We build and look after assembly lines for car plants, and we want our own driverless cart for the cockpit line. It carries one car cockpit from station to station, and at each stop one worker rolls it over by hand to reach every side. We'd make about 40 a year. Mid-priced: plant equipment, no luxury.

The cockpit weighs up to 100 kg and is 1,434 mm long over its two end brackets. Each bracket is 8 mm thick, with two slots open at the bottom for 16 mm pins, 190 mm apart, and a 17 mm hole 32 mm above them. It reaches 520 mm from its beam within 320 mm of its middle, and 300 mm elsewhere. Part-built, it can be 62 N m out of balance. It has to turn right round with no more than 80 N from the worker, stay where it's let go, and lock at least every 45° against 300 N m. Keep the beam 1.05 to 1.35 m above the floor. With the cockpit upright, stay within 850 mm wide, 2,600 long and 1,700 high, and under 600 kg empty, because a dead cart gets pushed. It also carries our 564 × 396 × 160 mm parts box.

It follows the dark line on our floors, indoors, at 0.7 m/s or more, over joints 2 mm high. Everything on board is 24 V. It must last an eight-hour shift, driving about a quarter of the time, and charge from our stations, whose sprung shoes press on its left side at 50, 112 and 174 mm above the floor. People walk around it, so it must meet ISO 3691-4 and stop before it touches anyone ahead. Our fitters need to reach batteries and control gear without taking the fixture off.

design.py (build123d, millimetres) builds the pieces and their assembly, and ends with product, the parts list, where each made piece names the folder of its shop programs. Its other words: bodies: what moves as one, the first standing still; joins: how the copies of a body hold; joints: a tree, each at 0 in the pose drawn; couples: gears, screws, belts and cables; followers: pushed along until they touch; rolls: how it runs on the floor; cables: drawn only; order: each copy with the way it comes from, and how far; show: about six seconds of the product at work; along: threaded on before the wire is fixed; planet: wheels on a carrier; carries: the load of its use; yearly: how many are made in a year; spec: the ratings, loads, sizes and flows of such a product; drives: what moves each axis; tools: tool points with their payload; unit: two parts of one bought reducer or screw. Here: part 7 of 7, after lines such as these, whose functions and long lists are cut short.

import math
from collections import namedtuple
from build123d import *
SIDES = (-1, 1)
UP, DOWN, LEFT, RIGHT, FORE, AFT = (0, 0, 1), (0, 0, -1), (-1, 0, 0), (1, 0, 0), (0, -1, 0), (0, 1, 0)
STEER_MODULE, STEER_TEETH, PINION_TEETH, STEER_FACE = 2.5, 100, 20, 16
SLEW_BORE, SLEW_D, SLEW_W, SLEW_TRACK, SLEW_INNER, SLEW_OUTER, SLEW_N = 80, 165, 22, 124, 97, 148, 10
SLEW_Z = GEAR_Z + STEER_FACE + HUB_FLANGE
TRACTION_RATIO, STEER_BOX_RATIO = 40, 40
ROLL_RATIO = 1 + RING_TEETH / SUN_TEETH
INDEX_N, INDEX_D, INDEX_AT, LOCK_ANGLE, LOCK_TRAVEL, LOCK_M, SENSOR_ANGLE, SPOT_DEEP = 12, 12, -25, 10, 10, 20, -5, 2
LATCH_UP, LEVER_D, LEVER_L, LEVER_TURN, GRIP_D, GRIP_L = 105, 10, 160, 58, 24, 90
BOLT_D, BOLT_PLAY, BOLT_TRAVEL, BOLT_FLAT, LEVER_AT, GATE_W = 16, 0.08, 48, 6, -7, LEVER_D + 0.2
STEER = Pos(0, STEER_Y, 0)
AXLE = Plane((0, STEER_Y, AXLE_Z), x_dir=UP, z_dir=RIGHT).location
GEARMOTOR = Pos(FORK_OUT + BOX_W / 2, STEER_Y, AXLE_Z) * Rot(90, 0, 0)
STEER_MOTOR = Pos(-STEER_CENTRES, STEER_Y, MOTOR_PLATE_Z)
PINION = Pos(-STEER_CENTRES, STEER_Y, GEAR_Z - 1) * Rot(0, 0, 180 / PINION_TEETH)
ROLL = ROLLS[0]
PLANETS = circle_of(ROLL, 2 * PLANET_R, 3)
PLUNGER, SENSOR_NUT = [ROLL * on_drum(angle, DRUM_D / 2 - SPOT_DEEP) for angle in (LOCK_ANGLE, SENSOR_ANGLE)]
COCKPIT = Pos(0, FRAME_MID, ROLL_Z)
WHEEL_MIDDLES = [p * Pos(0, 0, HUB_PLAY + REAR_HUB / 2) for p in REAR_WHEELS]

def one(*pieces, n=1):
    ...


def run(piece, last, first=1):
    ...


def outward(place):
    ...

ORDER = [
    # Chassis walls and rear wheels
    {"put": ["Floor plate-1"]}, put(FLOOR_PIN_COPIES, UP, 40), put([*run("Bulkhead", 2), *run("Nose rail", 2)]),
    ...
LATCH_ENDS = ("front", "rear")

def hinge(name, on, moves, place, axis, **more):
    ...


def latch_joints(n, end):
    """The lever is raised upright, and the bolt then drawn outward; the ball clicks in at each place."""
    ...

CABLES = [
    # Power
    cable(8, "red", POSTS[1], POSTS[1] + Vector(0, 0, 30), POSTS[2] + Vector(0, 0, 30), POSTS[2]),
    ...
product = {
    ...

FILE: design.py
    "joints": [
        hinge("steering", "chassis", "fork", STEER * Pos(0, 0, SLEW_Z + SLEW_W / 2), UP, range=[-90, 90]),
        hinge("traction", "fork", "drive wheel", AXLE, RIGHT),
        hinge("traction rotor", "fork", "traction rotor", GEARMOTOR, FORE),
        hinge("pinion", "chassis", "pinion", PINION, UP),
        hinge("steering rotor", "chassis", "steering rotor", STEER_MOTOR, UP),
        hinge("left wheel", "chassis", "left wheel", WHEEL_MIDDLES[0], RIGHT),
        hinge("right wheel", "chassis", "right wheel", WHEEL_MIDDLES[1], RIGHT),
        {"name": "lock", "type": "slide", "on": "chassis", "moves": "plunger", "at": tuple(PLUNGER.position), "axis": outward(PLUNGER),
         "range": [0, LOCK_TRAVEL]},
        hinge("handwheel", "chassis", "handwheel", ROLL, AFT, after={"lock": LOCK_TRAVEL}, holds_by=one("No-back case", "No-back output")),
        hinge("cradle", "chassis", "cradle", ROLL, AFT, after={"lock": LOCK_TRAVEL}, holds_by=["Plunger-1", "Planet carrier-1"]),
        *[hinge(f"planet {n}", "cradle", f"planet {n}", place, AFT) for n, place in enumerate(PLANETS, 1)],
        *[joint for n, end in enumerate(LATCH_ENDS, 1) for joint in latch_joints(n, end)],
    ],
    "followers": [{"joint": f"{end} detent", "between": one("Detent ball", "Latch bolt", n=n), "toward": -1} for n, end in enumerate(LATCH_ENDS, 1)],
    "couples": [
        {"follows": "traction rotor", "drive": "traction", "ratio": TRACTION_RATIO, "between": ["Traction rotor-1", "Traction output-1"], "unit": True},
        {"follows": "pinion", "drive": "steering", "ratio": -STEER_TEETH / PINION_TEETH, "between": ["Steering pinion-1", "Steering gear-1"]},
        {"follows": "steering rotor", "drive": "pinion", "ratio": STEER_BOX_RATIO, "between": ["Steering rotor-1", "Steering output-1"], "unit": True},
        {"follows": "cradle", "drive": "handwheel", "ratio": 1 / ROLL_RATIO, "between": ["Planet-1", "Sun shaft-1"], "planet": True},
        *[{"follows": f"planet {n}", "drive": "handwheel", "ratio": 1 / ROLL_RATIO - 1, "between": [f"Planet-{n}", "Sun shaft-1"], "planet": True}
          for n in (1, 2, 3)],
    ],
    "drives": [
        {"joint": "traction", "by": ["Traction stator-1", "Traction rotor-1"], "rated": 45, "peak": 80, "speed": 450, "brake": True},
        {"joint": "steering", "by": ["Steering stator-1", "Steering rotor-1"], "rated": 40, "peak": 70, "speed": 90},
    ],
    "rolls": {"along": FORE, "wheels": [["traction", "Drive wheel tread-1"], ["left wheel", "Rear wheel tread-1"], ["right wheel", "Rear wheel tread-2"]],
              "driven_by": "traction"},
    "tools": [{"on": "Cockpit beam-1", "at": tuple(COCKPIT.position), "payload_kg": 100}],  # on the roll axis, midway between the two adapter arms
    "carries": [{"on": run("Adapter arm", 2), "newtons": 1500}],  # one and a half times the cockpit's weight, for setting it down
    "cables": CABLES,
    "order": ORDER,
    "show": [
        {"move": {"traction": 400}, "seconds": 1.2}, {"move": {"steering": 60}, "seconds": 0.7}, {"move": {"steering": -35}, "seconds": 1.1},
        {"move": {"steering": 0, "lock": LOCK_TRAVEL}, "seconds": 0.5},
        {"move": {"handwheel": 720}, "seconds": 2}, {"move": {"handwheel": 0}, "seconds": 1.5}, {"move": {"lock": 0}, "seconds": 0.3},
        {"move": {f"{end} latch.turn": s * LEVER_TURN for end, s in zip(LATCH_ENDS, SIDES)}, "seconds": 0.4},
        {"move": {f"{end} latch.slide": BOLT_TRAVEL for end in LATCH_ENDS}, "seconds": 0.4},
    ],
    "spec": {
        "grams": 450000,
        "size": [None, 760, 1530], "volts": 24, "run_hours": 8,
        "loads": [{"joint": "cradle", "newton_metres": 300}],
        "work": [{"drive": "handwheel", "by": "arm", "out": "cradle", "travel": 90, "newtons": 62000}],  # a part-built cockpit's unbalance
    },
}
